We make disinfection equipment for schools, clinics and sports halls and sell it through dealers, who also service it.
Customers now carry foggers from room to room at night. We want a self-driving indoor robot that spreads hydrogen-peroxide mist, with its own charging dock.

1. Volume is 150 a year. Works cost with dock is at most 5,000 euros. Tooling must pay back over 450 robots, so hardened moulding tools are out. We buy parts in, and two fitters assemble with hand tools.
2. One charge gives 4 hours of work, up to 2 of them misting. It is full again within 12 hours.
3. It gives at least 1.2 litres of mist an hour, released above 1.1 m. It carries 12 litres, filled from a can. Spills and leaks must stay clear of the electrics.
4. It drives and turns on the spot in aisles 650 mm wide. Height is at most 1,450 mm, and mass at most 70 kg empty, without dock.
5. It reaches 1.1 m/s on the level. Full, it climbs, stops and parks on 1:12 ramps, and holds there without power. Staff can still push it away after a stop.
6. It must not drive down stairs. A touch at the front stops it, and a stop button is in reach at front and back.
7. Wetted parts withstand diluted peroxide. The outside is wiped daily, so the tower shows no seams.
8. Dealers change battery and pump without taking the tower off.
9. The dock stands unfixed on the floor against a wall and runs on 230 V with earth.
10. House style: a white round tower with a touchscreen and a mirror-bright hollow on each side.
11. Tell us what push at the top rocks it, and what push overturns it.

# The design

**What the robot must push, stop and fit through**

1. I plan for 60 kg empty and 72 kg full. On a 1:12 ramp the slope pulls 72 × 9.81 × 0.083 = 59 N. Rolling adds about 14 N, and accelerating at 0.5 m/s² adds 36 N, so climbing takes 109 N. Braking at 1.5 m/s² downhill takes 108 + 59 = 167 N.
2. The base is 520 mm across and the bumper stands 274 mm ahead of the centre. The turning circle is 548 mm, which leaves 51 mm a side in a 650 mm aisle for steering error. A wider base would stand better but use up that room. Height stays at 1,300 mm for the same stability.

**Turning on the spot, with grip on a ramp**

3. The two driven wheels sit on the middle line, with four castors around them. With the axle 160 mm further back, the front would sweep a radius of 274 + 160 = 434 mm, or 868 mm across, and the aisle rules that out.
4. Each wheel is a bought 165 mm hub motor with tyre, bearings, encoder and brake. Climbing needs 109 × 0.0825 / 2 = 4.5 N m a wheel against 5 rated. The downhill stop needs 6.9 against 12 peak. At 130 rpm it runs 1.1 m/s. A geared motor with a separate wheel would add a coupling, a bearing housing and a seal to align 300 times a year, so the cost aim decides for the hub.
5. Spring-applied brakes of 4 N m hold 2 × 4 / 0.0825 = 97 N against 59 N. A button above the rear handle releases them while it is held, from a standby pack if the main battery is flat.
6. Rigid wheels would lose the floor at the foot of a ramp. The castors touch 137 mm ahead and 183 mm behind, so the wheels would hang 137 × 183 / 320 × 0.083 = 6.5 mm above the floor. Each wheel therefore slides 10 mm up and down on two 12 mm posts. Two springs of 45 N and 4 kg of wheel unit give 130 N on the floor.
7. The wheel stands 50 mm outboard of its posts. Only the length of the ball bushes resists that tilt and the motor's torque, so they are the long type, 57 mm. In the downhill stop the floor pushes each wheel with 84 N, about 120 mm below the bushes' middle. That is 10 N m on two bushes, and their wear is to be tested.

**Making mist on a battery**

8. Boiling off 1.2 litres an hour takes 1.2 × 2.6 MJ / 3,600 s = 870 W, or 1.7 kWh for two hours. Ultrasonic atomisers only break up the liquid. Six of 250 ml/h give 1.5 l/h for 120 W.
9. The battery holds 25.2 V × 30 Ah = 756 Wh. Drive, brakes, computers and sensors take about 80 W and misting about 140 W more: 4 × 80 + 2 × 140 = 600 Wh. The 4 A charger needs 7.5 hours plus the final taper.

**Keeping peroxide away from the electronics**

10. The 13 litre tank stands low in the tower. A pump feeds a shallow chamber above it, where a float switch keeps the liquid 29 to 37 mm deep over the chamber's floor, whatever the tank's level. Atomisers in the tank itself would see their depth change by about 175 mm. A blower carries the mist up a 50 mm riser to the head.
11. A sealed shelf 708 mm above the floor divides the tower. Liquid stays below it, the control board and converter above. A drip tray and an overfill pipe each lead to the floor, past the battery.
12. Wetted parts are HDPE, PP, ABS, PVC, PVDF, silicone, FKM and 316 steel. The filler flap, which is wetted while filling, is white polypropylene, as peroxide attacks painted nylon where the paint wears. It is unpainted and its magnet is pressed in, because neither paint nor glue holds well on polypropylene. Brass, copper and plain steel would break peroxide down.

**A seamless tower that still opens**

13. The tower skin is one rotational moulding, 967 mm high, in 4.5 mm HDPE. Two vacuum-formed halves would show a seam. An injection tool almost a metre deep cannot pay back over 450 skins. Such a moulding varies in length, so its roof slides on the neck. Aluminium profiles carry the mist unit and the head. The skin carries its own fittings and the push on the rear handle.
14. Two rear hatches, under screwed panels, reach the pump and the control wiring. The side hollows get liners of mirror-finished stainless sheet.

**Stairs, touches and stops**

15. Two laser sensors 183 mm up look down 10 degrees and see the floor 183 / tan 10° = 1.04 m ahead. Stopping from 1.1 m/s takes 0.40 m, plus 0.22 m if it reacts in 0.2 s. Where they cannot see, it creeps at 0.1 m/s, and a cliff sensor ahead of each castor bars the drive.
16. The bumper moves 8 mm and its switches open in the first millimetre. From creep speed the stop takes 0.1² / (2 × 1.5) = 3.3 mm of the remaining 7, which leaves 3.7 mm, or 37 ms, for the delay. At 0.14 m/s it would take 6.5 mm, and a delay of 3 ms would use up the rest.
17. The scanner looks out between base and tower, where four 19 mm hexagon posts, two dowels, two pipes and one connector cross its view. There is a 40 mm stop button under the screen and another at the back; an 18 mm knob would be harder to hit in a hurry. The front one sits 740 mm up. Level with the two small buttons, at 721 mm, its contacts would reach down to 702 mm and strike the sealed shelf, whose top lies at 708.

**A dock that stays put**

18. Two sprung contacts press on strips on the battery door. Legs and rubber buffers brace the dock on the wall, so it needs no floor fixing.

**How the parts are made**

- Tower, base, tank and dock case: rotational moulding, with walls of 3 to 4.5 mm and openings routed or drilled afterwards.
- Bumper, head halves, two panels and funnel: ABS in aluminium tools. They need closer shapes, with draft and even walls.
- Chassis, top plate, deck, brackets and covers: laser-cut steel, folded where needed. Thick steel low down also lowers the centre of mass.
- Wheel carriers and axle clamps: milled aluminium, because the bush seats must be bored true.
- Mist chamber: spun from 1 mm 316 sheet.
- Screen clamp and contact block: sintered nylon; flap: sintered polypropylene. Neither needs tools.
- Bought: motors, castors, scanner, sensors, screen, pump, atomisers, battery and charger.

**Assembly and service**

1. Castors, skids, posts and wheel units go on the chassis; then battery cover, electronics, bumper and sensors.
2. The top plate closes the base, its leads are plugged, and the base shell drops over.
3. The tower is built on its own deck: tray, tank, chamber, sealed shelf, masts, control board.
4. The skin comes down over it and its leads are plugged through the upper hatch. Riser, head, funnel with pump, and panels follow.
5. Two dowels guide the tower onto the base, where one connector mates blind for power, data and stop line. Four M8 screws hold it. Motor cables keep a loop for the suspension, and console leads hang in loops so the panel can come off.
6. The battery slides out behind a door with four screws and a keeper with two thumb screws. The pump lifts out with the funnel once the service panel, two thumb screws, the hoses and the pump's lead are off.

**Check against the brief**

1. Cost: not costed. Bought hub motors, rotational moulding, aluminium tools and printed small parts serve it, but the 5,000 euros and the tools' payback over 450 robots need suppliers' prices before release. Hand tools suffice if suppliers do the welds and clinch nuts.
2. Running time: 600 of 756 Wh by estimate, to be tested. Charging: 7.5 hours plus taper, to be tested.
3. Mist: 1.5 l/h by rating, leaving at about 1,285 mm; output at the head to be tested. Liquid: met, 12 litres in a 13 litre tank. A can fills it through the flap, whose lip stands about 570 mm up when open; pouring is to be tested. Spill paths: to be tested with water.
4. Aisle: met, 548 mm of 650, or about 2 × 280 = 560 with the touch strips. Height: met, 1,300 mm of 1,450. Mass: 60 of 70 kg estimated, to be weighed.
5. Speed: 1.12 m/s by rating against 1.1, to be tested with the battery down at 21 V. Torque: 4.5 of 5 N m, on an estimated mass. Parking without power: the brakes hold 97 N against 59 N, but the tyres need a grip of 0.23, to be measured wet. Pushing it away with the release button, climbing and ramp stops: to be tested. The stops need a grip of 167 / 260 = 0.64, and at the ramp's foot each wheel bears only 100 N, so a damp floor lengthens the stop. Downhill the controller must therefore keep it below 1.1 m/s; how far below follows from the grip measured on a wet floor. Below 59 / 260 = 0.23 it would slide at any speed, and the tyres would need a softer rubber.
6. Stairs: to be tested; fast driving depends on the laser sensors seeing the floor. Bumper: to be tested; it absorbs a stop only from creep speed, with 3.7 mm to spare, and the robot's sensors must slow it to that before it meets anything, also what lies below or above the scanner's view. Touch higher up: missed, as the bumper feels only what stands below 101 mm. Raised pressure-sensitive strips up the front of base and tower, on both sides of camera, buttons and screen, must feel the rest. Their place, soft stroke, response and leads have to be worked out. Outside the laser sensors' windows, 22 degrees from the middle, they must stand 260 / cos 22° − 260 = 20 mm out for a straight edge to meet them first, which is 6 mm beyond the bumper; on the tower they must reach past the front stop's head, 39 mm out. Touch further out: missed, as the bumper spans 330 mm of the base's 520; it or the strips must cover the outer 95 mm on each side. Stop buttons: met, 40 mm at front and back, 740 and 973 mm up.
7. Peroxide: by handbook the materials from filler flap to head suit it; a soak at the strength you use is to be tested. The nickel-plated brass charging strips stand in the fog, so their plating needs checking at service. Seams: met for the skin once its mould's parting lines are dressed flush; the two rear panels show their edges, and the head its joint. The touch strips will add edges at the front. May these lines stay?
8. Service: met as drawn. The battery, 150 × 75 mm, passes an opening of 164 × 114, and funnel with pump, 229 mm high, a hatch of 238.
9. Dock: supply and earth met from its C14 inlet inward. The GB 1002 wall plug is China's, for 220 V, so the cord must be changed: which country's plug do you need? That it stays put when the robot arrives askew is to be tested.
10. House style: met, with a white round tower, a 140 × 210 mm touchscreen and mirror-finished steel in both hollows.
11. Push: the empty robot's castors carry 330 N, so 330 × 0.125 = 41 N m rocks it sideways, which is 34 N at 1,195 mm; backward I estimate 39 N m, or 33 N. Overturning it takes about 75 N backward. With skids at the back only, it would take just 60 N or so forward, where nothing but the bumper's edge could catch it. Two skids therefore stand at the front as well. As the centre of mass lies about 11 mm behind the middle, overturning it forward then takes about 75 + 60 × 9.81 × 0.022 / 1.195 = 86 N. Sideways this still has to be worked out. On the head, 1,275 mm up, 6% less does it. All these are estimates, to be tested by pushing. The skids touch down at about 8 to 16 degrees, depending on how the castors stand. At a ramp's foot the front ones, 95 mm ahead of where the castors touch, use 95 × 0.083 = 8 mm of their 12 mm of clearance. The cause is a narrow base under a tall tower. A leaning child can push that hard. Wider castors would not cure it: they already fill the shell, and 25 mm more, half the aisle's spare room, would put them 20 mm further forward and add only 60 × 9.81 × 0.020 / 1.195 = 10 N. It stays easy to overturn, so a warning label beside the brake release tells staff to lock it away wherever children are about. That doesn't close the matter: a tower up to 180 mm lower, still misting above 1.1 m, must be worked out before release. Which push must it withstand?

The model that follows doesn't have the touch strips yet. They must be in before release, and tested along with the front skids, the lower speeds, the front stop and the polypropylene flap.

design.py (build123d, millimetres) builds the pieces and their assembly, and ends with product, the parts list, where each made piece names the folder of its shop programs. Its other words: bodies: what moves as one, the first standing still; joins: how the copies of a body hold; joints: a tree, each at 0 in the pose drawn; stops: copies that meet at the end of a range; followers: pushed along until they touch; rolls: how it runs on the floor; springs: their two ends; cables: drawn only; order: each copy with the way it comes from, and how far; show: about six seconds of the product at work; along: threaded on before the wire is fixed; carries: the load of its use; yearly: how many are made in a year; spec: the ratings, loads, sizes and flows of such a product; drives: what moves each axis; tools: tool points with their payload. Part 1 of 5:

FILE: design.py
"""Self-driving hydrogen-peroxide disinfection robot with its charging dock. The front looks along -y."""

import functools
import math

from build123d import *


# ---- Base shell
BASE_R, BASE_Z0, BASE_Z1, BASE_WALL = 260, 35, 198, 4
BASE_MOUTH_R = 252
BEAD_R, BEAD_D, BEAD_Z, BEAD_SHIFT, BEAD_AZ, BEAD_ARC = 234, 20, 47, 18.5, 45, 38  # the kerb bead, which runs out behind each end of the bumper
WELL_W, WELL_L, WELL_EAR = 366, 330, (172, -176)  # opening in the top, with a notch at each front corner
WELL_R = 10
NOTCH_W, NOTCH_Z = 300, 103
WINDOW_AZ, WINDOW_Z, WINDOW_W, WINDOW_H, WINDOW_T, WINDOW_SUNK = 13, 174, 64, 17, 3, 6
EYE_Z, EYE_D = 131, 30
SEAL_LIP, SEAL_WEB, SEAL_SQUEEZE = 1, 1.5, 0.3  # the rubber rim round each window
LEDGE_SCREWS = [(x * 193, y * 56) for x in (-1, 1) for y in (-1, 1)]
BAY_W, BAY_Z = 164, (72, 186)  # opening in the back for the battery and the fuses
DOOR_T, DOOR_AZ, DOOR_Z, DOOR_CORNER, DOOR_SCREW_AZ, DOOR_SCREW_Z = 2, 23, (62, 190), 8, 20.5, (80, 172)
DOOR_GASKET_T, DOOR_LIFT = 2, 1.4  # free, and squeezed until the door bears on its inserts
DOOR_INSERT_L = BASE_WALL + DOOR_LIFT + 0.1

# ---- Bumper
BUMPER_R, BUMPER_AZ, BUMPER_TOP, BUMPER_WALL = 274, 37, 101, 3
BUMPER_CORNERS = (9, 6)  # below and above
BUMPER_TRAVEL, BUMPER_BACK, BUMPER_PIN_Z = 8, -233, 85
BUMPER_PIN_X, BUMPER_SPRING_X, BUMPER_SWITCH_X = 70, 38, 84
GUIDE_L, GUIDE_W, GUIDE_H, GUIDE_POCKET = 200, 32, 20, 20
FLAG_T, FLAG_W, FLAG_L, FLAG_H, FLAG_SCREW_X = 1.5, 26, 50, 22, 8.5
GUIDE_Y = BUMPER_BACK + FLAG_T + BUMPER_TRAVEL + GUIDE_W / 2
GUIDE_SLOT = (10.2, 8.2)  # the pins have room sideways, so that a knock on one end swings the bumper and cannot jam it
GUIDE_SCREW_X = (-50, -18, 18, 50)
# At rest a set screw holds each switch closed; it is set to open within the first mm, and the other 7 are overtravel
SWITCH_PITCH, SWITCH_HINGE, SWITCH_Y, SWITCH_HELD, SWITCH_PRESSED = 9.5, (-8.6, 7.6, 3.2), -197, 9, 8.7  # the lever's turn and height at rest
SWITCH_T = 6.4

# ---- Tower shell
TOWER_WALL, SKIRT_Z, BAND_Z, TOP_Z = 4.5, 228, 290, 1195
WAIST, KNEE, CROWN = (223, 380), (215, 768), (165, TOP_Z)  # radius and height
LEAN = 6.5
FACET_Y, FACET_Z, FACET_FOOT, LEDGE_SLOPE, BROW_R = 158, 972, 831, 38, 46
RECESS_X, RECESS_Z, RECESS_W, RECESS_H, RECESS_R, RECESS_DRAFT = 104, 967, 154, 359, 120, 5
RECESS_ROOT = 60  # the recess has its width and height this far from the axis
LIP_Z, LIP_D, LIP_OUT, LIP_BEND, LIP_ARC = (764, 1167), 20, 4, 0.7, 33  # the lips at the sill and the brow of each recess
ROOF_HOLES, ROOF_HOLE_D = [(101, 0), (114, -52), (114, 52), (139, 0), (139, -52), (139, 52)], 18
LINER_T, LINER_AZ, LINER_H, LINER_CORNER, LINER_DROP = 0.8, 39, 354, 26, 3
LINER_SCREW_AZ, LINER_SCREW_V = 34, (-113, 97)
GLASS_W, GLASS_H, GLASS_T = 140, 210, 3
PICTURE_W, PICTURE_H = 110, 176
SCREEN_GASKET_T, SCREEN_LIFT = 2, 1.4  # free and squeezed
SCREEN_DRAW = 1.2  # between screen and clamp, so that the screws take up a wall of 3.6 to 5.4
SCREEN_W, SCREEN_H, SCREEN_DEEP, SCREEN_HOLES = 126, 194, 24, (100, 160)
CAMERA_V, CAMERA_D, LIGHT_V, LIGHT_D = 123, 12, 152, 9  # up the facet from the screen's middle
SPEAKER_X, SPEAKER_V, GRILLE_PITCH, GRILLE_D = 74, 151, 4.5, 1.5
BUTTON_Z, BUTTON_AZ, FRONT_STOP_Z = 721, 10, 740  # the stop sits higher, so that its contacts clear the upper shelf
RANGER_PITCH, RANGER_D, RANGER_Z, LOW_RANGER_Z = 24, 10, 324, 255
RANGER_AZ = (0, 90, 125, 180, -125, -90)
SKIRT_MOUTH_R, SKIRT_SCREW_R, SKIRT_SCREW_COUNT = 222, 236, 8
WET_HATCH, DRY_HATCH = (236, 452, 690), (144, 830, 1026)  # width, foot and top: the chamber's lid passes the one, a driver for the screen's screws the other
# Inserts go in from behind: the flange holds the wall, and the piece that is screwed on bears on the barrel's end
INSERT_BARREL, INSERT_KNURL, INSERT_RIM, INSERT_FLANGE_T, INSERT_L = {3: 5.5, 4: 7}, 0.15, 1.5, 1, TOWER_WALL + 0.2
CUTOUT_R = 6

# ---- Head
NECK_D, NECK_TOP, HEAD_R, HEAD_BAND, HEAD_CROWN, HEAD_TOP, HEAD_WALL = 64, 1230, 80, (1259, 1275), (39, 1294), 1300, 2.6
OUTLET_R, OUTLET_D, OUTLET_COUNT, HEAD_TURN = 57, 18, 6, 38
NECK_THREAD, NECK_PITCH, NECK_THREAD_L = 55, 2, 17  # with the head off, the riser slides up through this thread and frees the chamber's lid
ROOF_BORE, ROOF_FLOAT = 70, 15.5  # the roof slides on the neck, so the moulding may be 12 longer or shorter

# ---- Chassis
CASTOR_X, CASTOR_Y, CASTOR_H, CASTOR_D, CASTOR_TRAIL, CASTOR_HOLES, CASTOR_PLATE_T = 125, 160, 70, 50, 23, 48, 2.5  # as far out as they can swivel inside the shell
SKIDS, SKID_D, SKID_CLEAR, SKID_EDGE, SKID_THREAD = [(-60, 220), (60, 220), (-60, -220), (60, -220)], 25, 12, 3, 17  # they catch the robot when it is tipped back or forward by 8 degrees
SKID_SCREW, SKID_SINK = 6, 13.5  # ISO 10642 heads lie flush, and the battery slides over them
CHASSIS_R, CHASSIS_T, ACCESS_D = 248, 6, 18
PLATE_EDGE = 0.4  # chamfer on the edges of chassis plate and deck that a hand meets
CHASSIS_TOP = CASTOR_H + CHASSIS_T
WHEEL_D, WHEEL_W, WHEEL_X, AXLE_D, AXLE_FLAT, AXLE_L = 165, 46, 200, 16, 6.5, 74
AXLE_Z = WHEEL_D / 2
SUSPENSION_TRAVEL, POST_X, POST_Y, POST_D, BASE_POST_D, BUFFER_T = 10, 150, 45, 12, 18, 3
BUFFER_D, BUFFER_BORE = 19, 11
CARRIER_W, CARRIER_L, CARRIER_H, CARRIER_FLOOR, CARRIER_WAY = 40, 120, 36, 3, 14
BUSH_D, BUSH_L = 21, 57  # LM12LUU
CARRIER_Z = AXLE_Z + AXLE_FLAT
CLAMP_L, CLAMP_H, CLAMP_GAP, CLAMP_HOLES = 46, 20, 0.5, (22, 29)
TOP_PLATE_R, TOP_PLATE_T = 240, 5
TOP_PLATE_TOP = BASE_Z1 - BASE_WALL
TOP_PLATE_Z = TOP_PLATE_TOP - TOP_PLATE_T
POST_L = TOP_PLATE_Z - CHASSIS_TOP
SLEEVE_Z = CARRIER_Z + CARRIER_FLOOR + BUSH_L + SUSPENSION_TRAVEL
BATTERY_W, BATTERY_L, BATTERY_H, PAD_T, PAD_SQUEEZE = 150, 250, 75, 5, 1.5
BATTERY_PAD = (24, 30)  # short, so that one hand slides the battery under the pads
BATTERY_Y, BATTERY_Z, KEEPER_W, KEEPER_SCREWS = 75, CHASSIS_TOP, 90, [(-32, 219), (32, 219)]
COVER_T, COVER_LEG_L, COVER_FOOT, COVER_LIP = 3, 190, 24, 20
COVER_TOP = BATTERY_Z + BATTERY_H + PAD_T - PAD_SQUEEZE + COVER_T
DRIVER_Y, DRIVER_HOLES = -106, (140, 70)
COMPUTER_Y, COMPUTER_HOLES = -4, (128, 56)
POWER_BOARD_Y, POWER_BOARD, BOARD_T, BOARD_MARGIN, STANDOFF_L = 150, (140, 100), 1.6, 5, 8
LIDAR_Y, LIDAR_Z, LIDAR_W, LIDAR_HOLES, LIDAR_TRAY_T, LIDAR_EARS = -122, 175, 76, (56, 56), 1.5, (116, 56)
BRACKET_Y, BRACKET_T, BRACKET_FEET = -188, 2, [(-25, -170), (25, -170)]
TOF_X, TOF_DIP, TOF_V, BRACKET_KNEE = 57, 10, 25.5, 158  # the laser sensors look down through their windows at the floor 1 m ahead
CLIFF_AZ, CLIFF_HOLES, CLIFF_W, CLIFF_H, CLIFF_LEADS = 25, 28, 14, 11, (-55, -168)  # a cliff sensor on the rim ahead of each castor, outside the circle that its wheel sweeps
CONTACT_Z, STRIP_W, STRIP_H, STRIP_T, STRIP_HOLES, STRIP_GRIP, BLOCK_FACE = (120, 145), 70, 12, 4, 40, 4, 270
BLOCK_SCREW_AZ, BLOCK_SCREW_Z = 11, (112, 153)
DRAWER_AT, DRAWER_BODY, DRAWER_HOLES, DRAWER_FLANGE_T, DRAWER_TAIL = (139, 139), (44, 18), 60, 4.5, 14  # the connector that mates as the tower is set on its dowels
CLIP_Z, CLIP_BORE, CLIP_REACH = 480, 16, 17

# ---- Tower frame and mist unit
DECK_R, DECK_T = 247, 4
DECK_Z = SKIRT_Z - DECK_T
DOWELS, DOWEL_L = [(-135, 145), (135, -145)], 60
PROFILE, UPRIGHT_X, UPRIGHT_Y, UPRIGHT_TOP, MAST_Y = 30, 135, 100, 704, 50
UPPER_SHELF_T, SHELF_Z, SHELF_T, SHELF_LEG, SHELF_SCREW_Z = 4, 600, 3, 36, 577
# The upper shelf is a sealed bulkhead: liquid and the blower's air stay under it, board and controls above it
UPPER_SHELF_R, UPPER_SHELF_TOP, EDGE_SQUEEZE, RISER_HOLE = 202, UPRIGHT_TOP + UPPER_SHELF_T, 2, 56
HARNESS_AT, LEADS_AT, HATCH_LEADS_AT, HARNESS_HOLE = (158, 55), (-158, 55), (100, 145), 25
COLLAR_D, COLLAR_H = 140, 28
COLLAR_TOP = TOP_Z - TOWER_WALL - ROOF_FLOAT
MAST_L = COLLAR_TOP - COLLAR_H - UPPER_SHELF_TOP
TANK_W, TANK_L, TANK_H, TANK_Y, TANK_CORNER, TANK_WALL = 216, 344, 205, 17, 45, 4
TRAY_WALL, TRAY_H, TRAY_DRAFT, TRAY_PLAY = 2.2, 18, 3, 4
TRAY_BAY, SPILL_AT, SPILL_Z = (-145, -10, 78), (-115, 60), 45  # a leak runs down a pipe to the floor, in line with a post as the scanner sees it
TRAY_PIN_L, TRAY_PIN_R = 20, 56.5  # a pin stands 1.5 outside each round corner
TANK_Z = SKIRT_Z + TRAY_WALL
TANK_TOP = TANK_Z + TANK_H
FILLER_Y, FILLER_NECK_D, FILLER_NECK_H, FILLER_BORE, SPOUT_R = 138, 58, 20, 36, 14.5
SUCTION_AT, PROBE_AT, GROMMET_HOLE = (-80, 100), (66, 112), 16
BREATHER_AT, VENT_AT = (80, -100), (30, -72)  # the tank breathes through the chamber's lid, 70 above the bath, and so out by the riser
OVERFILL_AT, OVERFILL_D, OVERFILL_HOLE, OVERFILL_TOP = (126, 70), 25, 30, DECK_Z - 4  # an overfill runs down this pipe to the floor, clear of battery and contacts
OVERFILL_HOSE_D, OVERFILL_BORE, OVERFILL_HOSE_HOLE = 20, 16, 22
DRAIN_Z, DRAIN_HOLE, DRAIN_REACH = 262, 20, 27  # the coupling's latch lies 16 to 24 behind the skin, and faces sideways
DRAIN_PORT_SIZE, DRAIN_PORT_Z, DRAIN_NOTCH_W = (100, 40), 260, 44  # room for finger and thumb beside the hose; the skirt's notch passes the coupling
STRAP_Y, STRAP_W, STRAP_T, STRAP_SPAN, STRAP_SCREW_X = -45, 40, 2, 240, 138
STRAP_PAD_X, STRAP_PAD_T, STRAP_GAP = 75, 6, 4.2  # the strap squeezes its foam pads by 30%
POT_R, POT_H, POT_T, POT_FLANGE_R, POT_SCREW_R = 94, 100, 1, 111, 104
POT_Z = SHELF_Z + POT_T - POT_H
GASKET_T, GASKET_SQUEEZE, LID_T = 2, 0.3, 10
LID_Z = SHELF_Z + POT_T + GASKET_T - GASKET_SQUEEZE
LID_TOP = LID_Z + LID_T
ATOMISER_R, ATOMISER_D, BATH_DEPTH = 56, 20, 40
OVERFLOW_D, OVERFLOW_L = 12, 296  # it ends under the liquid, so that no mist blows down it
WEEP_D, WEEP_Z = 1.5, OVERFLOW_L - BATH_DEPTH + 3  # passes 55 of the pump's 300 ml/min, and empties the bath into the tank 40 minutes after a run
FAN_X, FAN_W, FAN_T, FAN_HOLES, FILTER_T = 62, 60, 25, 50, 6
FLOAT_AT, FLOAT_HOLE, FLOAT_LEVELS, INLET_AT = (-74, 0), 10.5, (28, 36), (-30, 72)
PUMP_AT, PUMP_HEAD, PUMP_L, PUMP_HOLES, PUMP_PORT, PUMP_PORT_Z = (-28, 152), -44, 86, (40, 52), 11, 52  # right behind the hatch; its head overhangs the tank, so a leak ends in the tray
HOSE_D, HOSE_BORE, HOSE_TOP, HOSE_BEND = 9, 6, 692, 18
RISER_D, RISER_WALL, SPIGOT_D, GROOVE_D, GROOVE_W, MIST_BORE, SPIGOT_FLANGE = 50, 2, 45.6, 41.2, 4, 36, 4
RISER_LEAD, RISER_LEAD_ANGLE, RISER_BLEND = 3, 15, 3  # lead-in for the O-ring at each end, to ISO 3601-2
RISER_Z = LID_TOP + SPIGOT_FLANGE
RISER_TOP = COLLAR_TOP - NECK_THREAD_L - 2.5  # room for the frame's tolerances and for heat
BOARD_PLATE_Z, BOARD_PLATE_W, BOARD_PLATE_V, BOARD_PLATE_T, MIST_BOARD = 905, 200, (-70, 118), 3, (140, 96)
BOARD_PLATE_Y, BOARD_PLATE_SCREWS = MAST_Y + PROFILE / 2, [(0, BOARD_PLATE_V[0] + 10), (0, BOARD_PLATE_V[1] - 10)]
CONVERTER_Y, CONVERTER_HOLES, COUPLER_AT, COUPLER_L = 125, 106, (-88, 10), 36
STANDBY, STANDBY_V, STANDBY_HOLES = (72, 36, 36), 78, 90
PANEL_W, PANEL_Z0, PANEL_Z1, PANEL_T, PANEL_GAP = 280, 436, 706, 3, 0.1
PANEL_SCREW_AZ, PANEL_SCREW_Z = 36, (456, 571, 686)
FLAT_W, FLAT_CORNER, POCKET_FLAT = 136, 11, (464, 686)  # the raised flat of each panel
INSIDE_R = PANEL_T / 2  # where two walls of a panel or the funnel meet; the outside has one wall more
CONSOLE_SIZE, CONSOLE_Z, CONSOLE_PROUD, CONSOLE_FLAT_H, CONSOLE_SCREW_X, CONSOLE_SCREW_Z = (192, 230), 928, 5, 170, 85, (834, 928, 1022)
CONSOLE_PITCH, CONSOLE_V, RELEASE_V, HANDLE_V, HANDLE_HOLES = 44, 45, -22, -62, 100  # the thumb of the hand on the handle holds the brake release
INTAKE_Z, INTAKE_MAT = 655, (126, 38, 10)
POCKET_W, POCKET_Z0, POCKET_Z1, POCKET_FACE = 88, 508, 584, 228
MOUTH_W = POCKET_W - 12
FLAP_HINGE, FLAP_OPEN, KNUCKLE_R, LUG_X, FLAP_PIN_L = (POCKET_FACE + 4.2, POCKET_Z0 + 22), 55, 4, 41, 85
MAGNET_D, MAGNET_T, MAGNET_Z = 6, 3, POCKET_Z1 + 7
FUNNEL_W, FUNNEL_FRONT, FUNNEL_CORNER, FUNNEL_DRAFT, THROAT_CORNER, SPOUT_ROOT = 108, 17, 8, 1, 12, 1.2
SPOUT_END, FUNNEL_THROAT, FUNNEL_BRIM, FUNNEL_OUTLET = -12, 4, 18, (32, 32)  # from the tank's neck; the outlet lies 20 under the sill and passes 3 l/min
VALVE_LEDGE, FUNNEL_WINDOW, FUNNEL_WINDOW_Z = 1.5, (MOUTH_W + 2, 86), POCKET_Z0 + 42
FILLER_GASKET_T, FILLER_GAP, FILLER_GASKET_W = 8, 6, 9  # free, squeezed, and wide
FUNNEL_LID_W, FUNNEL_LID_T, FUNNEL_SCREWS = 116, 8, [(-50, 108), (50, 108)]
PUMP_Z = SHELF_Z + FUNNEL_LID_T

# ---- Dock
DOCK_W, DOCK_FRONT, DOCK_BACK, DOCK_H, DOCK_WALL, DOCK_FOOT = 210, 308, 415, 290, 3, 5
DOCK_STEP, DOCK_STEP_Z, DOCK_EDGE = 14, 185, 8
DOCK_NOSE = 283
DOCK_INLET_Y, DOCK_INLET_Z, DOCK_LAMP_Z = 363, 84, 250
DOCK_FRAME_T, DOCK_FRAME_Y, CHARGER_Z, CHARGER_HOLES = 3, 392, 128, (50, 150)
DOCK_Z = DOCK_FOOT + DOCK_FRAME_T
DOCK_MOUTH, DOCK_MOUTH_Y, INLET_CUTOUT = (140, 66), 369, (27.5, 20)
VENT, VENT_PITCH, VENT_COUNT, VENT_Z = (34, 4), (42, 12), (4, 10), 100
DOCK_SCREWS = [(x * 90, y) for x in (-1, 1) for y in (325, 380)]
EARTH_STUD = (40, 346)
DOCK_LEG_X, DOCK_LEG_Y = (49, 70), 440  # two legs reach back to the wall: they steady the dock and keep its vents free
DOCK_FEET = [(side * x, y) for side in (-1, 1) for x, y in ((72, 325), (sum(DOCK_LEG_X) / 2, DOCK_LEG_Y - 7))]
DOCK_BUFFER_X, DOCK_BUFFER_Z = 70, 168  # two buffers bear on the wall above the contacts, so the robot cannot tip the dock
INLET_SCREW_X, REFLECTOR_X, REFLECTOR_Z, REFLECTOR_STUD = 20, 40, 211, 6

CLEARANCE = {3: 3.4, 4: 4.5, 5: 5.5, 6: 6.6, 8: 9}
PITCH = {3: 0.5, 4: 0.7, 5: 0.8, 6: 1, 8: 1.25, 10: 1.5}
UP = (Align.CENTER, Align.CENTER, Align.MIN)
DOWN = (Align.CENTER, Align.CENTER, Align.MAX)
FLIP = Rot(180, 0, 0)


def sin(a):
    return math.sin(math.radians(a))


def cos(a):
    return math.cos(math.radians(a))


def tan(a):
    return math.tan(math.radians(a))


def grid(w, l, x=0, y=0):
    """The four corners of a hole pattern."""
    return [(x + i * w / 2, y + j * l / 2) for i in (-1, 1) for j in (-1, 1)]


def pair(w, x=0, y=0):
    return [(x - w / 2, y), (x + w / 2, y)]


def circle(r, count, start=0):
    return [(r * cos(start + 360 * k / count), r * sin(start + 360 * k / count)) for k in range(count)]


def radial(azimuth, r, z, tilt=0):
    """A place on the outside, so many degrees round from the front: its z points out, its y up."""
    return Rot(0, 0, azimuth) * Pos(0, -r, z) * Rot(90 - tilt, 0, 0)


TOWER_TAPER = math.degrees(math.atan2(WAIST[0] - KNEE[0], KNEE[1] - WAIST[1]))
SKIRT_TAPER = math.degrees(math.atan2(BASE_R - WAIST[0], WAIST[1] - BAND_Z))
CROWN_TAPER = math.degrees(math.atan2(KNEE[0] - CROWN[0], CROWN[1] - KNEE[1]))


def tower_r(z):
    return WAIST[0] - (z - WAIST[1]) * tan(TOWER_TAPER)


def on_tower(azimuth, z, out=0):
    return radial(azimuth, tower_r(z), z, TOWER_TAPER) * Pos(0, 0, out)


def crown_r(z):
    return KNEE[0] - (z - KNEE[1]) * tan(CROWN_TAPER)


def board_holes(size, x=0, y=0):
    return grid(size[0] - 2 * BOARD_MARGIN, size[1] - 2 * BOARD_MARGIN, x, y)


# ---- Places that several pieces share
CASTORS = grid(2 * CASTOR_X, 2 * CASTOR_Y)
CASTOR_PLATES = [Pos(x, y, CASTOR_H) * Rot(0, 0, -math.degrees(math.atan2(x, y))) for x, y in CASTORS]  # y points outward
CASTOR_SCREWS = [tuple((plate * Pos(x, y)).position)[:2] for plate in CASTOR_PLATES for x, y in grid(CASTOR_HOLES, CASTOR_HOLES)]
CLIFF_SENSORS = [Rot(0, 0, a) * Pos(0, CHASSIS_R - CLIFF_W / 2, CASTOR_H) for a in (180 - CLIFF_AZ, CLIFF_AZ, CLIFF_AZ - 180, -CLIFF_AZ)]
CLIFF_SCREWS = [tuple((sensor * Pos(k * CLIFF_HOLES / 2, 0)).position)[:2] for sensor in CLIFF_SENSORS for k in (-1, 1)]
DRAWER_SCREWS = pair(DRAWER_HOLES, *DRAWER_AT)
GUIDE_POSTS = grid(2 * POST_X, 2 * POST_Y)
BASE_POSTS = grid(324, 232)
COVER_SCREWS = grid(BATTERY_W + 32, 130, 0, BATTERY_Y)
UPRIGHTS = grid(2 * UPRIGHT_X, 2 * UPRIGHT_Y)
MASTS = [(0, -MAST_Y), (0, MAST_Y)]
DOOR_R = BASE_R + DOOR_LIFT + DOOR_T
DOOR_SCREWS = [radial(180 + a, BASE_R, z) for a in (-DOOR_SCREW_AZ, DOOR_SCREW_AZ) for z in DOOR_SCREW_Z]
SKIRT_SCREWS = circle(SKIRT_SCREW_R, SKIRT_SCREW_COUNT, 22.5)
TRAY_PINS = grid(*[side - 2 * TANK_CORNER + 2 * TRAY_PIN_R * cos(45) for side in (TANK_W, TANK_L)], 0, TANK_Y)
POT_SCREWS = circle(POT_SCREW_R, 6, 30)
ATOMISERS = circle(ATOMISER_R, 6, 30)
BUMPER_PINS = [radial(180, BUMPER_BACK, BUMPER_PIN_Z) * Pos(side * BUMPER_PIN_X, 0) for side in (-1, 1)]
BUMPER_SPRINGS = [radial(180, BUMPER_BACK, BUMPER_PIN_Z) * Pos(side * BUMPER_SPRING_X, 0) for side in (-1, 1)]
FACET = radial(0, FACET_Y, FACET_Z, LEAN)
SCREEN = FACET * Pos(0, 0, SCREEN_LIFT)
RECESSES = [radial(side * 90, RECESS_X, RECESS_Z, LEAN) * Pos(0, -LINER_DROP) for side in (1, -1)]
LINER_SCREWS = [Pos(0, v, RECESS_R) * Rot(0, a, 0) * Pos(0, 0, -RECESS_R) for a in (-LINER_SCREW_AZ, LINER_SCREW_AZ) for v in LINER_SCREW_V]
WINDOWS = [radial(a, BASE_R - WINDOW_SUNK, WINDOW_Z) for a in (-WINDOW_AZ, WINDOW_AZ)]
EYE = radial(0, BASE_R, EYE_Z)
RANGERS = [radial(a, BASE_R - (RANGER_Z - BAND_Z) * tan(SKIRT_TAPER), RANGER_Z, SKIRT_TAPER) for a in RANGER_AZ] + [radial(0, BASE_R, LOW_RANGER_Z)]
BUTTONS = [on_tower(a, BUTTON_Z) for a in (-BUTTON_AZ, BUTTON_AZ)]
FRONT_STOP = on_tower(0, FRONT_STOP_Z)
PANEL_SCREWS = [on_tower(180 + a, z) for a in (-PANEL_SCREW_AZ, PANEL_SCREW_AZ) for z in PANEL_SCREW_Z]
BLOCK_SCREWS = [radial(180 + a, DOOR_R, z) for a in (-BLOCK_SCREW_AZ, BLOCK_SCREW_AZ) for z in BLOCK_SCREW_Z]
CONSOLE_FACE = radial(180, crown_r(CONSOLE_Z), CONSOLE_Z, CROWN_TAPER) * Pos(0, 0, CONSOLE_PROUD)
CONSOLE_HOLES = [(-CONSOLE_PITCH, CONSOLE_V, 16.2), (0, CONSOLE_V, 22.3), (CONSOLE_PITCH, CONSOLE_V, 16.2), (0, RELEASE_V, 16.2)]  # power, stop, charge, brake release
CONSOLE = [CONSOLE_FACE * Pos(x, v) for x, v, _ in CONSOLE_HOLES]
STOP_BUTTONS = [CONSOLE[1], FRONT_STOP]
CONSOLE_SCREWS = [radial(180 + side * math.degrees(math.asin(CONSOLE_SCREW_X / crown_r(z))), crown_r(z), z, CROWN_TAPER) for side in (-1, 1) for z in CONSOLE_SCREW_Z]
DRAIN, DRAIN_PORT = radial(180, TANK_Y + TANK_L / 2, DRAIN_Z), radial(180, BASE_R, DRAIN_PORT_Z)
BRACKET_FACE = radial(0, BRACKET_T - BRACKET_Y, 0)
BRACKET_EARS = radial(0, BRACKET_T / 2 - BRACKET_Y, BRACKET_KNEE, -TOF_DIP) * Pos(0, TOF_V, BRACKET_T / 2)
LASER_SENSORS, DEPTH_CAMERA = [BRACKET_EARS * Pos(x, y) for x, y in pair(2 * TOF_X)], BRACKET_FACE * Pos(0, EYE_Z)
SWITCH_Z = CHASSIS_TOP + GUIDE_H + SWITCH_T / 2
POWER_BOARD_PLACE = Pos(0, POWER_BOARD_Y, COVER_TOP - COVER_T + STANDOFF_L)
BOARD_PLATE = radial(180, BOARD_PLATE_Y, BOARD_PLATE_Z)
MIST_BOARD_PLACE = BOARD_PLATE * Pos(0, 0, STANDOFF_L)
# Sockets on the boards: the middle of each mouth, and the way that it faces (degrees from x; None: straight up)
POWER_SOCKETS = {"battery": (-50, 50, 90), "charge": (33, 50, 90), "driver": (36, -50, -90), "tower power": (70, 18, 0), "tower signal": (70, -18, 0), "computer": (-70, -28, 180),
                 "enable": (-70, -13, 180), "gauge": (-70, 2, 180), "brakes": (-70, 14, 180), "stop line": (70, 1.5, 0)}
MIST_SOCKETS = {"tower power": (-10, -48, -90), "tower signal": (-31, -48, -90), "rangers": (-52, -48, -90), "probe": (5, -48, -90), **{f"atomisers {k + 1}": (19 + 15 * k, -48, -90) for k in range(3)},
                "screen": (-50, 41, None), "blower": (-62, -17, None), "pump": (-62, -5, None), "buttons": (-58, 8, None), "float": (60, 6, None),
                "stop": (0, 38, None), "power button": (-44, 26, None), "charge": (44, 26, None), "converter": (-8, -23, None),
                "knob": (24, 38, None), "stop line": (-36, -27, None), "release": (44, 39, None), "standby": (57, 26, None)}
GRILLE = [(GRILLE_PITCH * (i + j / 2), GRILLE_PITCH * j * sin(60)) for i in range(-2, 3) for j in range(-2, 3) if abs(i + j) <= 2]
ROOF = [Rot(0, 0, turn) * Pos(x, y, RECESS_Z + RECESS_H / 2 + (x - RECESS_ROOT) * tan(RECESS_DRAFT)) * Rot(0, 180 - RECESS_DRAFT, 0) for turn in (0, 180) for x, y in ROOF_HOLES]
# Round holes in the tower shell: place (z points out of the wall) and diameter
TOWER_HOLES = [
    *[(place * Pos(x, 0, 0), RANGER_D) for place in RANGERS for x in (-RANGER_PITCH / 2, RANGER_PITCH / 2)],
    *[(place, 12.2) for place in BUTTONS],
    (FRONT_STOP, 22.3),
    (FACET * Pos(0, CAMERA_V), CAMERA_D + 0.2),
    (FACET * Pos(0, LIGHT_V), LIGHT_D + 0.2),
    *[(FACET * Pos(side * SPEAKER_X + x, SPEAKER_V + y), GRILLE_D) for side in (-1, 1) for x, y in GRILLE],
    *[(place, ROOF_HOLE_D) for place in ROOF],
    *[(recess * screw, INSERT_BARREL[3]) for recess in RECESSES for screw in LINER_SCREWS],
    *[(place, INSERT_BARREL[4]) for place in PANEL_SCREWS + CONSOLE_SCREWS],
    *[(Pos(x, y, SKIRT_Z) * FLIP, INSERT_BARREL[4]) for x, y in SKIRT_SCREWS],
]
BASE_HOLES = [
    *[(Pos(x, y, BASE_Z1), CLEARANCE[5]) for x, y in LEDGE_SCREWS],
    *[(place, INSERT_BARREL[4]) for place in DOOR_SCREWS],
]


# ---- Modelling helpers
def outline(points, inset=0):
    """A sketch through corners (u, v) or (u, v, radius), listed anticlockwise, drawn in by inset."""
    corners = []
    for a, b, c in zip(points[-1:] + points, points, points[1:] + points[:1]):
        u, v = (Vector(b[:2]) - Vector(a[:2])).normalized(), (Vector(c[:2]) - Vector(b[:2])).normalized()
        spot = Vector(b[:2]) + Vector(0, 0, 1).cross(u + v) * (inset / (1 + u.dot(v)))
        corners.append((spot, b[2] - math.copysign(1, u.cross(v).Z) * inset if len(b) > 2 else 0))
    with BuildSketch() as sketch:
        Polygon(*[spot for spot, _ in corners], align=None)
        for spot, radius in corners:
            if radius > 0:
                fillet(sketch.vertices().sort_by_distance(spot)[0], radius)
    return sketch.sketch


def strip(path, t):
    """The section of sheet t thick along its mid line, bent at an inside radius of t."""
    left, right = [], []
    for k, point in enumerate(map(Vector, path)):
        u = (point - Vector(path[k - 1])).normalized() if k else (Vector(path[1]) - point).normalized()
        v = (Vector(path[k + 1]) - point).normalized() if k < len(path) - 1 else u
        side, turn = Vector(0, 0, 1).cross(u + v) * (t / 2 / (1 + u.dot(v))), (u.cross(v).Z > 0.01) - (u.cross(v).Z < -0.01)
        left.append(((point + side).X, (point + side).Y, abs(turn) * t * (1.5 - turn / 2)))
        right.append(((point - side).X, (point - side).Y, abs(turn) * t * (1.5 + turn / 2)))
    return outline(right + left[::-1])


def turned(points, inset=0):
    """A round body about z from its half section (r, z); what lies past the axis is left off."""
    with BuildPart() as body:
        with BuildSketch(Plane.YZ):
            add(outline(points, inset))
            if min(p[0] for p in points) < 0:
                split(bisect_by=Plane.YZ)
        revolve(axis=Axis.Z)
    return body.part


def ring(outer, inner, z0, z1):
    return turned([(inner / 2, z0), (outer / 2, z0), (outer / 2, z1), (inner / 2, z1)])


def tapped(d, depth):
    """A blind tapped hole from z = 0 down, with the tap drill's run-out and point."""
    core, bottom = (d - PITCH[d]) / 2, -depth - 3 * PITCH[d]
    return turned([(0, bottom - core / tan(59)), (core, bottom), (core, -depth), (d / 2, -depth), (d / 2, 0), (0, 0)])


def creases(part):
    """The edges at which two faces meet at an angle."""
    faces_at = {}
    for face in part.faces():
        for edge in face.edges():
            faces_at.setdefault(edge, []).append(face)
    return [e for e, f in faces_at.items() if len(f) == 2 and f[0].normal_at(e @ 0.5).get_angle(f[1].normal_at(e @ 0.5)) > 5]


def rims(plate):
    """The outer edges of a plate's top and underside."""
    return [edge for face in plate.faces().filter_by(Plane.XY) for edge in face.outer_wire().edges()]


def edges_at(part, z):
    return part.edges().filter_by_position(Axis.Z, z - 0.01, z + 0.01)


def holes(spots, d):
    """Through holes in the sketch that is being drawn."""
    with Locations(*spots):
        Circle(d / 2, mode=Mode.SUBTRACT)


def wall_holes(table, wall):
    """The drills' room for a table of holes in a shell."""
    return [place * Pos(0, 0, -wall - 2) * Solid.make_cylinder(d / 2, wall + 4) for place, d in table]


# ==== Outer shells: rotationally moulded in one piece each, so that no seam shows
def bead(r, z, d, arc):
    """Bent more tightly than the wall that it lies in, so that it runs out at both ends; its middle lies on +x."""
    with BuildPart() as roll:
        with BuildSketch(Plane.XZ.rotated((0, 0, -arc))):
            with Locations((r, z)):
                Circle(d / 2)
        revolve(axis=Axis.Z, revolution_arc=2 * arc)
    return roll.part


def recess_body(inset):
    with BuildPart() as recess:
        with BuildSketch(Plane.YZ.offset(RECESS_ROOT)):
            with Locations((0, RECESS_Z)):
                RectangleRounded(RECESS_W + 2 * inset, RECESS_H + 2 * inset, 22 + inset)
        extrude(amount=190, taper=-RECESS_DRAFT)
        with BuildSketch(Plane((RECESS_X, 0, RECESS_Z), x_dir=(cos(LEAN), 0, sin(LEAN)), z_dir=(-sin(LEAN), 0, cos(LEAN)))):  # the hollow back
            with Locations((RECESS_R, 0)):
                Circle(RECESS_R + inset)
                Rectangle(200, 2 * (RECESS_R + inset), align=(Align.MIN, Align.CENTER))
        extrude(amount=260, both=True, mode=Mode.INTERSECT)
        fillet([e for e in creases(recess.part) if (e @ 0.5).X < 200], 6 + inset)
    return recess.part


@functools.cache
def tower_body(inset=0):
    """The tower as a solid; with inset, the room inside it."""
    past_crown = (CROWN[0] - (KNEE[0] - CROWN[0]) / 8, TOP_Z + (TOP_Z - KNEE[1]) / 8)
    brow, foot = (-FACET_Y + (z - FACET_Z) * tan(LEAN) for z in (TOP_Z, FACET_FOOT))
    with BuildPart() as tower:
        add(turned([(-50, SKIRT_Z), (BASE_R, SKIRT_Z, 8), (BASE_R, BAND_Z, 40), (*WAIST, 40), (*KNEE, 600), past_crown, (-50, past_crown[1])], inset))
        with BuildSketch(Plane.YZ):  # top, brow, screen facet and ledge
            add(outline([(-300, 100), (300, 100), (300, TOP_Z), (brow, TOP_Z, BROW_R), (foot, FACET_FOOT, 22), (-300, FACET_FOOT - (300 + foot) * tan(LEDGE_SLOPE))], inset))
        extrude(amount=300, both=True, mode=Mode.INTERSECT)
        fillet(creases(tower.part), 10 - inset)
        recess = recess_body(inset)
        for turn in (0, 180):
            add(recess.rotate(Axis.Z, turn), mode=Mode.SUBTRACT)
        fillet(creases(tower.part), 9 - inset * 0.9)
        for z in LIP_Z:
            bend = LIP_BEND * crown_r(z)
            lip = bead(bend, z, LIP_D - 2 * inset, LIP_ARC)
            with PolarLocations(crown_r(z) + LIP_OUT - LIP_D / 2 - bend, 2):
                add(lip)
    return tower.part


SCREEN_CUTOUT = (SCREEN_W + 5, SCREEN_H + 4)


def make_tower_shell():
    with BuildPart() as shell:
        add(tower_body())
        add(tower_body(TOWER_WALL), mode=Mode.SUBTRACT)
        with Locations((0, 0, SKIRT_Z)):
            Cylinder(SKIRT_MOUTH_R, 4 * TOWER_WALL, mode=Mode.SUBTRACT)
        with Locations((0, 0, TOP_Z)):
            Cylinder(ROOF_BORE / 2, 4 * TOWER_WALL, mode=Mode.SUBTRACT)
        with BuildSketch(Plane.XZ.offset(130)):  # for the screen
            with Locations((0, FACET_Z)):
                RectangleRounded(*SCREEN_CUTOUT, CUTOUT_R)
        extrude(amount=50, mode=Mode.SUBTRACT)
        with BuildSketch(Plane.XZ.offset(-240)):  # service hatches
            for w, z0, z1 in (WET_HATCH, DRY_HATCH):
                with Locations((0, (z0 + z1) / 2)):
                    RectangleRounded(w, z1 - z0, 2 * CUTOUT_R)
        extrude(amount=85, mode=Mode.SUBTRACT)
        with BuildSketch(Plane(DRAIN_PORT)):
            SlotOverall(*DRAIN_PORT_SIZE)
        extrude(amount=3 * TOWER_WALL, both=True, mode=Mode.SUBTRACT)
        with BuildSketch(Plane.XY.offset(SKIRT_Z)):
            with Locations((0, SKIRT_MOUTH_R)):
                RectangleRounded(DRAIN_NOTCH_W, 2 * (DECK_R - SKIRT_MOUTH_R), 2 * CUTOUT_R)
        extrude(amount=TOWER_WALL + 1, mode=Mode.SUBTRACT)
        add(wall_holes(TOWER_HOLES, TOWER_WALL), mode=Mode.SUBTRACT)
    return shell.part


def window_dish(inset):
    """The shallow dish in which a window lies, about the middle of its floor."""
    with BuildPart() as dish:
        with BuildSketch(Plane.XY.offset(-inset)):
            SlotOverall(WINDOW_W + 12 + inset, WINDOW_H + 4 + inset)
        extrude(amount=14 + inset, taper=-28)
    return dish.part


@functools.cache
def base_body(inset=0):
    with BuildPart() as base:
        add(turned([(-50, BASE_Z0), (BASE_R, BASE_Z0, 7), (BASE_R, BASE_Z1, 8), (-50, BASE_Z1)], inset))
        kerb = bead(BEAD_R, BEAD_Z, BEAD_D - 2 * inset, BEAD_ARC)
        with Locations(*[Rot(0, 0, side * BEAD_AZ - 90) * Pos(BEAD_SHIFT, 0) for side in (-1, 1)]):
            add(kerb)
        dish = window_dish(inset)
        with Locations(*WINDOWS):
            add(dish, mode=Mode.SUBTRACT)
    return base.part


def make_base_shell():
    with BuildPart() as shell:
        add(base_body())
        add(base_body(BASE_WALL), mode=Mode.SUBTRACT)
        with Locations((0, 0, BASE_Z0)):
            Cylinder(BASE_MOUTH_R, 30, mode=Mode.SUBTRACT)
        with BuildSketch(Plane.XY.offset(BASE_Z1)):
            RectangleRounded(WELL_W, WELL_L, WELL_R)
            with Locations(*[(side * WELL_EAR[0], WELL_EAR[1] + WELL_R) for side in (-1, 1)]):
                SlotCenterToCenter(2 * WELL_R, 2 * WELL_R, rotation=90)
        extrude(amount=-BASE_WALL - 1, mode=Mode.SUBTRACT)
        with Locations((0, -BASE_R, NOTCH_Z)):
            Box(NOTCH_W, 200, NOTCH_Z, align=DOWN, mode=Mode.SUBTRACT)
        with BuildSketch(*map(Plane, WINDOWS)):
            SlotOverall(WINDOW_W - 2 * SEAL_LIP, WINDOW_H - 2 * SEAL_LIP)
        extrude(amount=BASE_WALL + 2, both=True, mode=Mode.SUBTRACT)
        with Locations(EYE):
            Cylinder(EYE_D / 2 - SEAL_LIP, 20, mode=Mode.SUBTRACT)
        with BuildSketch(Plane(radial(180, BASE_R, sum(BAY_Z) / 2))):
            RectangleRounded(BAY_W, BAY_Z[1] - BAY_Z[0], CUTOUT_R)
        extrude(amount=25, both=True, mode=Mode.SUBTRACT)
        add(wall_holes(BASE_HOLES, BASE_WALL), mode=Mode.SUBTRACT)
    return shell.part


PANE_INSET = SEAL_LIP + SEAL_WEB - SEAL_SQUEEZE


def make_sensor_window():
    with BuildPart() as window:
        with BuildSketch():
            SlotOverall(WINDOW_W - 2 * PANE_INSET, WINDOW_H - 2 * PANE_INSET)
        extrude(amount=WINDOW_T)
    return window.part


def make_camera_window():
    with BuildPart() as window:
        Cylinder(EYE_D / 2 - PANE_INSET, WINDOW_T, align=UP)
    return window.part


def make_liner():
    """Mirror sheet, rolled to the back of the recess."""
    with BuildPart() as liner:
        with BuildSketch(Plane.YZ):
            with Locations((0, LINER_T / 2)):
                Rectangle(LINER_H, LINER_T)
        axis = Axis((0, 0, RECESS_R), (0, 1, 0))
        revolve(axis=axis, revolution_arc=2 * LINER_AZ)
        add(liner.part.rotate(axis, -LINER_AZ), mode=Mode.REPLACE)
        for i in (-1, 1):
            for j in (-1, 1):
                corner = Pos(0, j * (LINER_H / 2 - LINER_CORNER), RECESS_R) * Rot(0, -i * (LINER_AZ - math.degrees(LINER_CORNER / RECESS_R)), 0) * Pos(0, 0, -RECESS_R)
                with BuildSketch(Plane(corner)):
                    with Locations((i * 15, j * 15)):
                        Rectangle(30, 30)
                    Circle(LINER_CORNER - 0.1, mode=Mode.SUBTRACT)
                extrude(amount=10, both=True, mode=Mode.SUBTRACT)
        with Locations(*LINER_SCREWS):
            Cylinder(2, 4, mode=Mode.SUBTRACT)
    return liner.part


# ==== Head: two mouldings, with a degree of draft on the band
HEAD_SLOPE = math.degrees(math.atan2(HEAD_CROWN[1] - HEAD_BAND[1], HEAD_R - HEAD_CROWN[0]))
HEAD_SEAM, HEAD_LIP_R, HEAD_LIP_H = HEAD_BAND[1] - 2, HEAD_R - HEAD_WALL, 8


def make_head_cap():
    lip, foot, draft = HEAD_LIP_R - 0.1, HEAD_SEAM - HEAD_LIP_H, HEAD_LIP_H * tan(1)
    under = HEAD_BAND[1] + (HEAD_R - lip + 2) * tan(HEAD_SLOPE) - HEAD_WALL / cos(HEAD_SLOPE)
    with BuildPart() as cap:
        add(turned([(0, HEAD_TOP - HEAD_WALL), (12, HEAD_TOP - HEAD_WALL, 60), (HEAD_CROWN[0] - 0.8, HEAD_CROWN[1] - HEAD_WALL, 12), (lip - 2, under, 1), (lip - 2 + draft, foot),
                    (lip - 0.7, foot), (lip - draft, foot + 1), (lip, HEAD_SEAM), (HEAD_R, HEAD_SEAM), (HEAD_R, HEAD_BAND[1], 2.5), (*HEAD_CROWN, 15), (12, HEAD_TOP, 60), (0, HEAD_TOP)]))
        with PolarLocations(OUTLET_R, OUTLET_COUNT, -90):
            Cylinder(OUTLET_D / 2, HEAD_TOP, align=UP, mode=Mode.SUBTRACT)
    return cap.part


def make_head_bowl():
    seat, draft = RISER_D / 2 + 0.1, (HEAD_SEAM - HEAD_BAND[0]) * tan(1)
    with BuildPart() as bowl:  # the cone drains large drops back down the neck
        add(turned([(seat, NECK_TOP), (NECK_D / 2, NECK_TOP), (HEAD_R - draft, HEAD_BAND[0], 4), (HEAD_R, HEAD_SEAM), (HEAD_LIP_R + 0.5, HEAD_SEAM), (HEAD_LIP_R, HEAD_SEAM - 0.5),
                    (HEAD_LIP_R - draft, HEAD_BAND[0] + 1.5, 1.5), (NECK_D / 2 - 0.7, NECK_TOP + HEAD_WALL, 3), (seat, NECK_TOP + HEAD_WALL)]))
    return bowl.part


NECK_FOOT, NECK_END = RISER_TOP - 22, NECK_TOP + HEAD_WALL
NECK_GROOVE = NECK_FOOT + 6


def make_neck():
    r, thread, end = SPIGOT_D / 2, NECK_THREAD / 2, COLLAR_TOP - NECK_THREAD_L
    with BuildPart() as neck:
        add(turned([(MIST_BORE / 2, NECK_FOOT), (r - 1, NECK_FOOT), (r, NECK_FOOT + 2), (r, NECK_GROOVE), (GROOVE_D / 2, NECK_GROOVE), (GROOVE_D / 2, NECK_GROOVE + GROOVE_W), (r, NECK_GROOVE + GROOVE_W),
                    (r, end), (thread - 1.5, end), (thread, end + 1.5), (thread, COLLAR_TOP - 4), (thread - 1.5, COLLAR_TOP - 4), (thread - 1.5, COLLAR_TOP), (NECK_D / 2, COLLAR_TOP), (NECK_D / 2, NECK_TOP),
                    (RISER_D / 2, NECK_TOP), (RISER_D / 2, NECK_END - 0.5), (RISER_D / 2 - 0.5, NECK_END), (MIST_BORE / 2, NECK_END)]))
    return neck.part


# ==== Bumper
def bumper_arc(section, half_angle=BUMPER_AZ):
    with BuildPart() as arc:
        with BuildSketch(Plane.XZ):
            add(outline(section))
        revolve(axis=Axis.Z, revolution_arc=2 * half_angle)
    return arc.part.rotate(Axis.Z, -90 - half_angle)


def make_bumper():
    """Moulded, drawn along y: shelf and bosses have draft that way."""
    inner, deep, under = BUMPER_R - BUMPER_WALL, BUMPER_R - 50, BUMPER_TOP - BUMPER_WALL
    draft, rim, end = 45 * tan(0.7), BUMPER_R - 7, (BUMPER_R - 7) * sin(BUMPER_AZ) - 1
    with BuildPart() as bumper:
        add(bumper_arc([(inner, BASE_Z0), (BUMPER_R, BASE_Z0, 1.5), (BUMPER_R, BUMPER_TOP, 5), (deep, BUMPER_TOP - draft), (deep, under + draft), (inner, under, 2)]))
        with BuildSketch(Plane.XY.offset(BUMPER_TOP)):  # the shelf runs into the base's notch
            Circle(rim)
            with BuildSketch(mode=Mode.SUBTRACT):
                Polygon((-NOTCH_W / 2 - 7, -BUMPER_R), (NOTCH_W / 2 + 7, -BUMPER_R), (NOTCH_W / 2 - 10, -180), (10 - NOTCH_W / 2, -180), align=None)
            Circle(BASE_R - 12)
            with Locations((0, BUMPER_BACK)):
                Rectangle(GUIDE_L, 30, align=(Align.CENTER, Align.MAX), mode=Mode.SUBTRACT)
            Polygon((-GUIDE_L / 2 - 2, BUMPER_BACK), (GUIDE_L / 2 + 2, BUMPER_BACK), (GUIDE_L / 2 + 8, -200), (-GUIDE_L / 2 - 8, -200), align=None)
        extrude(amount=-BUMPER_WALL - 2, mode=Mode.SUBTRACT)
        with BuildPart():  # the ends are closed above the bead
            add(bumper_arc([(rim, BEAD_Z + 8.1), (inner + 1, BEAD_Z + 8), (inner + 1, under + 1), (rim, under + 1)]))
            with BuildSketch():
                Polygon((10 - end, -BUMPER_R), (end - 10, -BUMPER_R), (end + 2, -200), (-end - 2, -200), align=None)
            extrude(amount=BUMPER_TOP, mode=Mode.SUBTRACT)
        with BuildSketch(Plane.XZ):  # round corners
            tip, (low, high) = BUMPER_R * sin(BUMPER_AZ) + 0.1, BUMPER_CORNERS
            add(outline([(-tip, BASE_Z0 - 0.1, low), (tip, BASE_Z0 - 0.1, low), (tip, BUMPER_TOP + 0.1, high), (-tip, BUMPER_TOP + 0.1, high)]))
        extrude(amount=BUMPER_R + 1, mode=Mode.INTERSECT)
        with BuildPart():  # hollow bosses for the pins' inserts and the springs
            with Locations(*BUMPER_PINS, *BUMPER_SPRINGS):
                add(turned([(3, -45), (6.1, -45), (5.6, 0), (3.5, 0)]))
            Cylinder(inner + 1, BUMPER_TOP, align=UP, mode=Mode.INTERSECT)
    return bumper.part


FLAG_TAPS = [Pos(side * FLAG_SCREW_X, SWITCH_Z - BUMPER_PIN_Z, FLAG_L) for side in (-1, 1)]


def make_switch_flag():
    """Clamped under a bumper pin's shoulder, it reaches over the switch and holds the lever from behind; z runs along the pin."""
    t = FLAG_T
    with BuildPart() as flag:
        with BuildSketch(Plane.YZ):
            add(strip([(-7.5, t / 2), (FLAG_H, t / 2), (FLAG_H, FLAG_L - t / 2), (9, FLAG_L - t / 2)], t))
        extrude(amount=FLAG_W / 2, both=True)
        Cylinder(3.1, 4 * t, mode=Mode.SUBTRACT)
        with Locations(*FLAG_TAPS):
            Hole(1.5, t)
    return flag.part


SWITCH_SCREWS = [(side * BUMPER_SWITCH_X + k * SWITCH_PITCH / 2, SWITCH_Y) for side in (-1, 1) for k in (-1, 1)]

def make_bumper_guide():
    front = Plane.XZ.offset(GUIDE_W / 2)
    with BuildPart() as guide:
        Box(GUIDE_L, GUIDE_W, GUIDE_H, align=UP)
        with BuildSketch(front):
            with GridLocations(2 * BUMPER_PIN_X, 0, 2, 1):
                with Locations((0, BUMPER_PIN_Z - CHASSIS_TOP)):
                    SlotOverall(*GUIDE_SLOT)
        extrude(amount=-GUIDE_W, mode=Mode.SUBTRACT)
        with Locations(*[radial(0, GUIDE_W / 2, BUMPER_PIN_Z - CHASSIS_TOP) * Pos(side * BUMPER_SPRING_X, 0) for side in (-1, 1)]):
            add(turned([(0, -GUIDE_POCKET - 5.5 / tan(59)), (5.5, -GUIDE_POCKET), (5.5, 0), (0, 0)]), mode=Mode.SUBTRACT)
        with Locations(*[(x, 0, GUIDE_H) for x in GUIDE_SCREW_X]):
            Hole(CLEARANCE[5] / 2)
        with Locations(*[(x, y - GUIDE_Y, GUIDE_H) for x, y in SWITCH_SCREWS]):
            Hole(0.85, 9)
    return guide.part


BUMPER_SPRING = dict(wire=0.8, outer=10, active_coils=9, free_length=40, fitted_length=GUIDE_POCKET + BUMPER_TRAVEL + FLAG_T)
# 45 N each, 22 to 67 over the travel: a wheel bears 130 N on the floor, which grips for a stop on a ramp of 1:12
# The castors of the empty robot keep 330 N, and lift at 41 Nm sideways, 39 backward and 52 forward; that stop asks 44
WHEEL_SPRING = dict(wire=2.2, outer=27, active_coils=6, free_length=84, fitted_length=TOP_PLATE_Z - CARRIER_Z - CARRIER_H)


def coil(spring):
    return ring(spring["outer"], spring["outer"] - 2 * spring["wire"], 0, spring["fitted_length"])


def make_bumper_spring():
    return coil(BUMPER_SPRING)


# ==== Chassis
CHASSIS_TAPS = {6: CASTOR_SCREWS, 5: COVER_SCREWS + KEEPER_SCREWS + [(x, GUIDE_Y) for x in GUIDE_SCREW_X], 4: grid(*DRIVER_HOLES, 0, DRIVER_Y) + BRACKET_FEET, 3: CLIFF_SCREWS}


def make_chassis_plate():
    with BuildPart() as plate:
        with BuildSketch() as sketch:
            Circle(CHASSIS_R)
            with GridLocations(2 * (WHEEL_X + 22), 0, 2, 1):
                Rectangle(100, WHEEL_D + 15, mode=Mode.SUBTRACT)
            with GridLocations(2 * (POST_X + 2), 0, 2, 1):  # the axle clamps and motor cables dip through here
                Rectangle(100, CLAMP_L + 8, mode=Mode.SUBTRACT)
            fillet(sketch.vertices(), 6)
            holes([SPILL_AT], OVERFLOW_D + 2)
            holes([OVERFILL_AT], OVERFILL_D + 2)
            holes([CLIFF_LEADS], GROMMET_HOLE)
            holes(GUIDE_POSTS + BASE_POSTS, CLEARANCE[6])
            holes(UPRIGHTS, ACCESS_D)  # way in for the tower's screws
            for d, spots in CHASSIS_TAPS.items():
                holes(spots, d)
        extrude(amount=CHASSIS_T)
        access = plate.edges().filter_by(GeomType.CIRCLE).filter_by(lambda edge: math.isclose(edge.radius, ACCESS_D / 2))
        chamfer([*rims(plate.part), *access], PLATE_EDGE)
        with Locations(*[(x, y, CHASSIS_T) for x, y in SKIDS]):
            CounterSinkHole(CLEARANCE[SKID_SCREW] / 2, SKID_SINK / 2, counter_sink_angle=90)
    return plate.part


STRIP_AZ, BAY_AZ = math.degrees(math.asin(STRIP_HOLES / 2 / DOOR_R)), math.degrees(math.asin(BAY_W / 2 / BASE_R))
# Holes in the door: degrees from its middle, height, diameter
DOOR_HOLES = [(side * a, z, d) for side in (-1, 1) for a, heights, d in ((DOOR_SCREW_AZ, DOOR_SCREW_Z, 5), (STRIP_AZ, CONTACT_Z, 12)) for z in heights]


def door_sheet(r, t):
    with BuildPart() as sheet:
        with BuildSketch(Plane.XZ.rotated((0, 0, 90 - DOOR_AZ))):
            with Locations((r, DOOR_Z[0])):
                Rectangle(t, DOOR_Z[1] - DOOR_Z[0], align=(Align.MAX, Align.MIN))
        revolve(axis=Axis.Z, revolution_arc=2 * DOOR_AZ)
        fillet(sheet.edges().filter_by(lambda e: e.length < 2 * t), DOOR_CORNER)
    return sheet.part


def make_battery_door():
    """Rolled to the back of the base; it carries the contact block."""
    with BuildPart() as door:
        add(door_sheet(DOOR_R, DOOR_T))
        add(wall_holes([(radial(180 + a, DOOR_R, z), d) for a, z, d in DOOR_HOLES] + [(place, 4) for place in BLOCK_SCREWS], DOOR_T), mode=Mode.SUBTRACT)
    return door.part


def make_door_gasket():
    with BuildPart() as gasket:
        add(door_sheet(DOOR_R - DOOR_T, DOOR_GASKET_T))
        with BuildSketch(Plane.XZ.rotated((0, 0, 90 - BAY_AZ))):
            with Locations((BASE_R, sum(BAY_Z) / 2)):
                Rectangle(4 * DOOR_GASKET_T, BAY_Z[1] - BAY_Z[0])
        revolve(axis=Axis.Z, revolution_arc=2 * BAY_AZ, mode=Mode.SUBTRACT)
        add(wall_holes([(place, INSERT_BARREL[4] + 0.5) for place in DOOR_SCREWS], DOOR_GASKET_T), mode=Mode.SUBTRACT)
    return gasket.part


def make_battery_keeper():
    t, back = COVER_T, BATTERY_Y + BATTERY_L / 2
    with BuildPart() as keeper:
        with BuildSketch(Plane.YZ):
            add(strip([(back + t / 2, 26), (back + t / 2, t / 2), (back + 30, t / 2)], t))
        extrude(amount=KEEPER_W / 2, both=True)
        with Locations(*KEEPER_SCREWS):
            Cylinder(CLEARANCE[5] / 2, 4 * t, mode=Mode.SUBTRACT)
    return keeper.part


POST_THREAD, GUIDE_POST_EDGE, BASE_POST_EDGE = 14, 0.5, 1


def tapped_post(d, edge):
    with BuildPart() as post:
        Cylinder(d / 2, POST_L, align=UP)
        chamfer(post.edges().filter_by(GeomType.CIRCLE), edge)
        with Locations(FLIP, Pos(0, 0, POST_L)):
            add(tapped(6, POST_THREAD), mode=Mode.SUBTRACT)
    return post.part


def make_guide_post():
    """Hardened and chromed shafting, h6, for the ball bushes."""
    return tapped_post(POST_D, GUIDE_POST_EDGE)


def make_base_post():
    return tapped_post(BASE_POST_D, BASE_POST_EDGE)


SKID_L = CASTOR_H - SKID_CLEAR


def make_tip_skid():
    with BuildPart() as skid:
        Cylinder(SKID_D / 2, SKID_L, align=UP)
        chamfer(skid.edges().filter_by(GeomType.CIRCLE).sort_by(Axis.Z)[0], SKID_EDGE)
        with Locations((0, 0, SKID_L)):
            add(tapped(SKID_SCREW, SKID_THREAD), mode=Mode.SUBTRACT)
    return skid.part


CARRIER_CORNER, CARRIER_THREAD = 8, 16


def make_wheel_carrier():
    with BuildPart() as carrier:
        with BuildSketch():
            RectangleRounded(CARRIER_W, CARRIER_L, CARRIER_CORNER)
        extrude(amount=CARRIER_H)
        with Locations((0, -POST_Y, CARRIER_H), (0, POST_Y, CARRIER_H)):  # seats H7, with a floor for the bush to stand on
            CounterBoreHole(CARRIER_WAY / 2, BUSH_D / 2, CARRIER_H - CARRIER_FLOOR)
        chamfer(carrier.edges().group_by(Axis.Z)[-1].filter_by(GeomType.CIRCLE).filter_by(lambda e: abs(e.radius - BUSH_D / 2) < 0.01), 0.5)
        with Locations(*[Pos(x, y) * FLIP for x, y in grid(*CLAMP_HOLES)]):
            add(tapped(6, CARRIER_THREAD), mode=Mode.SUBTRACT)
    return carrier.part


CLAMP_CORNER, CLAMP_SINK = 4, 6.5


def make_axle_clamp():
    """Presses the axle's flat against the carrier; the origin lies on the axle."""
    top = AXLE_FLAT - CLAMP_GAP
    with BuildPart() as clamp:
        with BuildSketch(Plane.XY.offset(top)):
            RectangleRounded(CARRIER_W, CLAMP_L, CLAMP_CORNER)
        extrude(amount=-CLAMP_H)
        with BuildSketch(Plane.YZ):
            Circle(AXLE_D / 2)
            Rectangle(AXLE_D, AXLE_D, align=(Align.CENTER, Align.MIN))
        extrude(amount=CARRIER_W, both=True, mode=Mode.SUBTRACT)
        with Locations(*[Pos(x, y, top - CLAMP_H) * FLIP for x, y in grid(*CLAMP_HOLES)]):
            CounterBoreHole(CLEARANCE[6] / 2, 5.5, CLAMP_SINK)
    return clamp.part
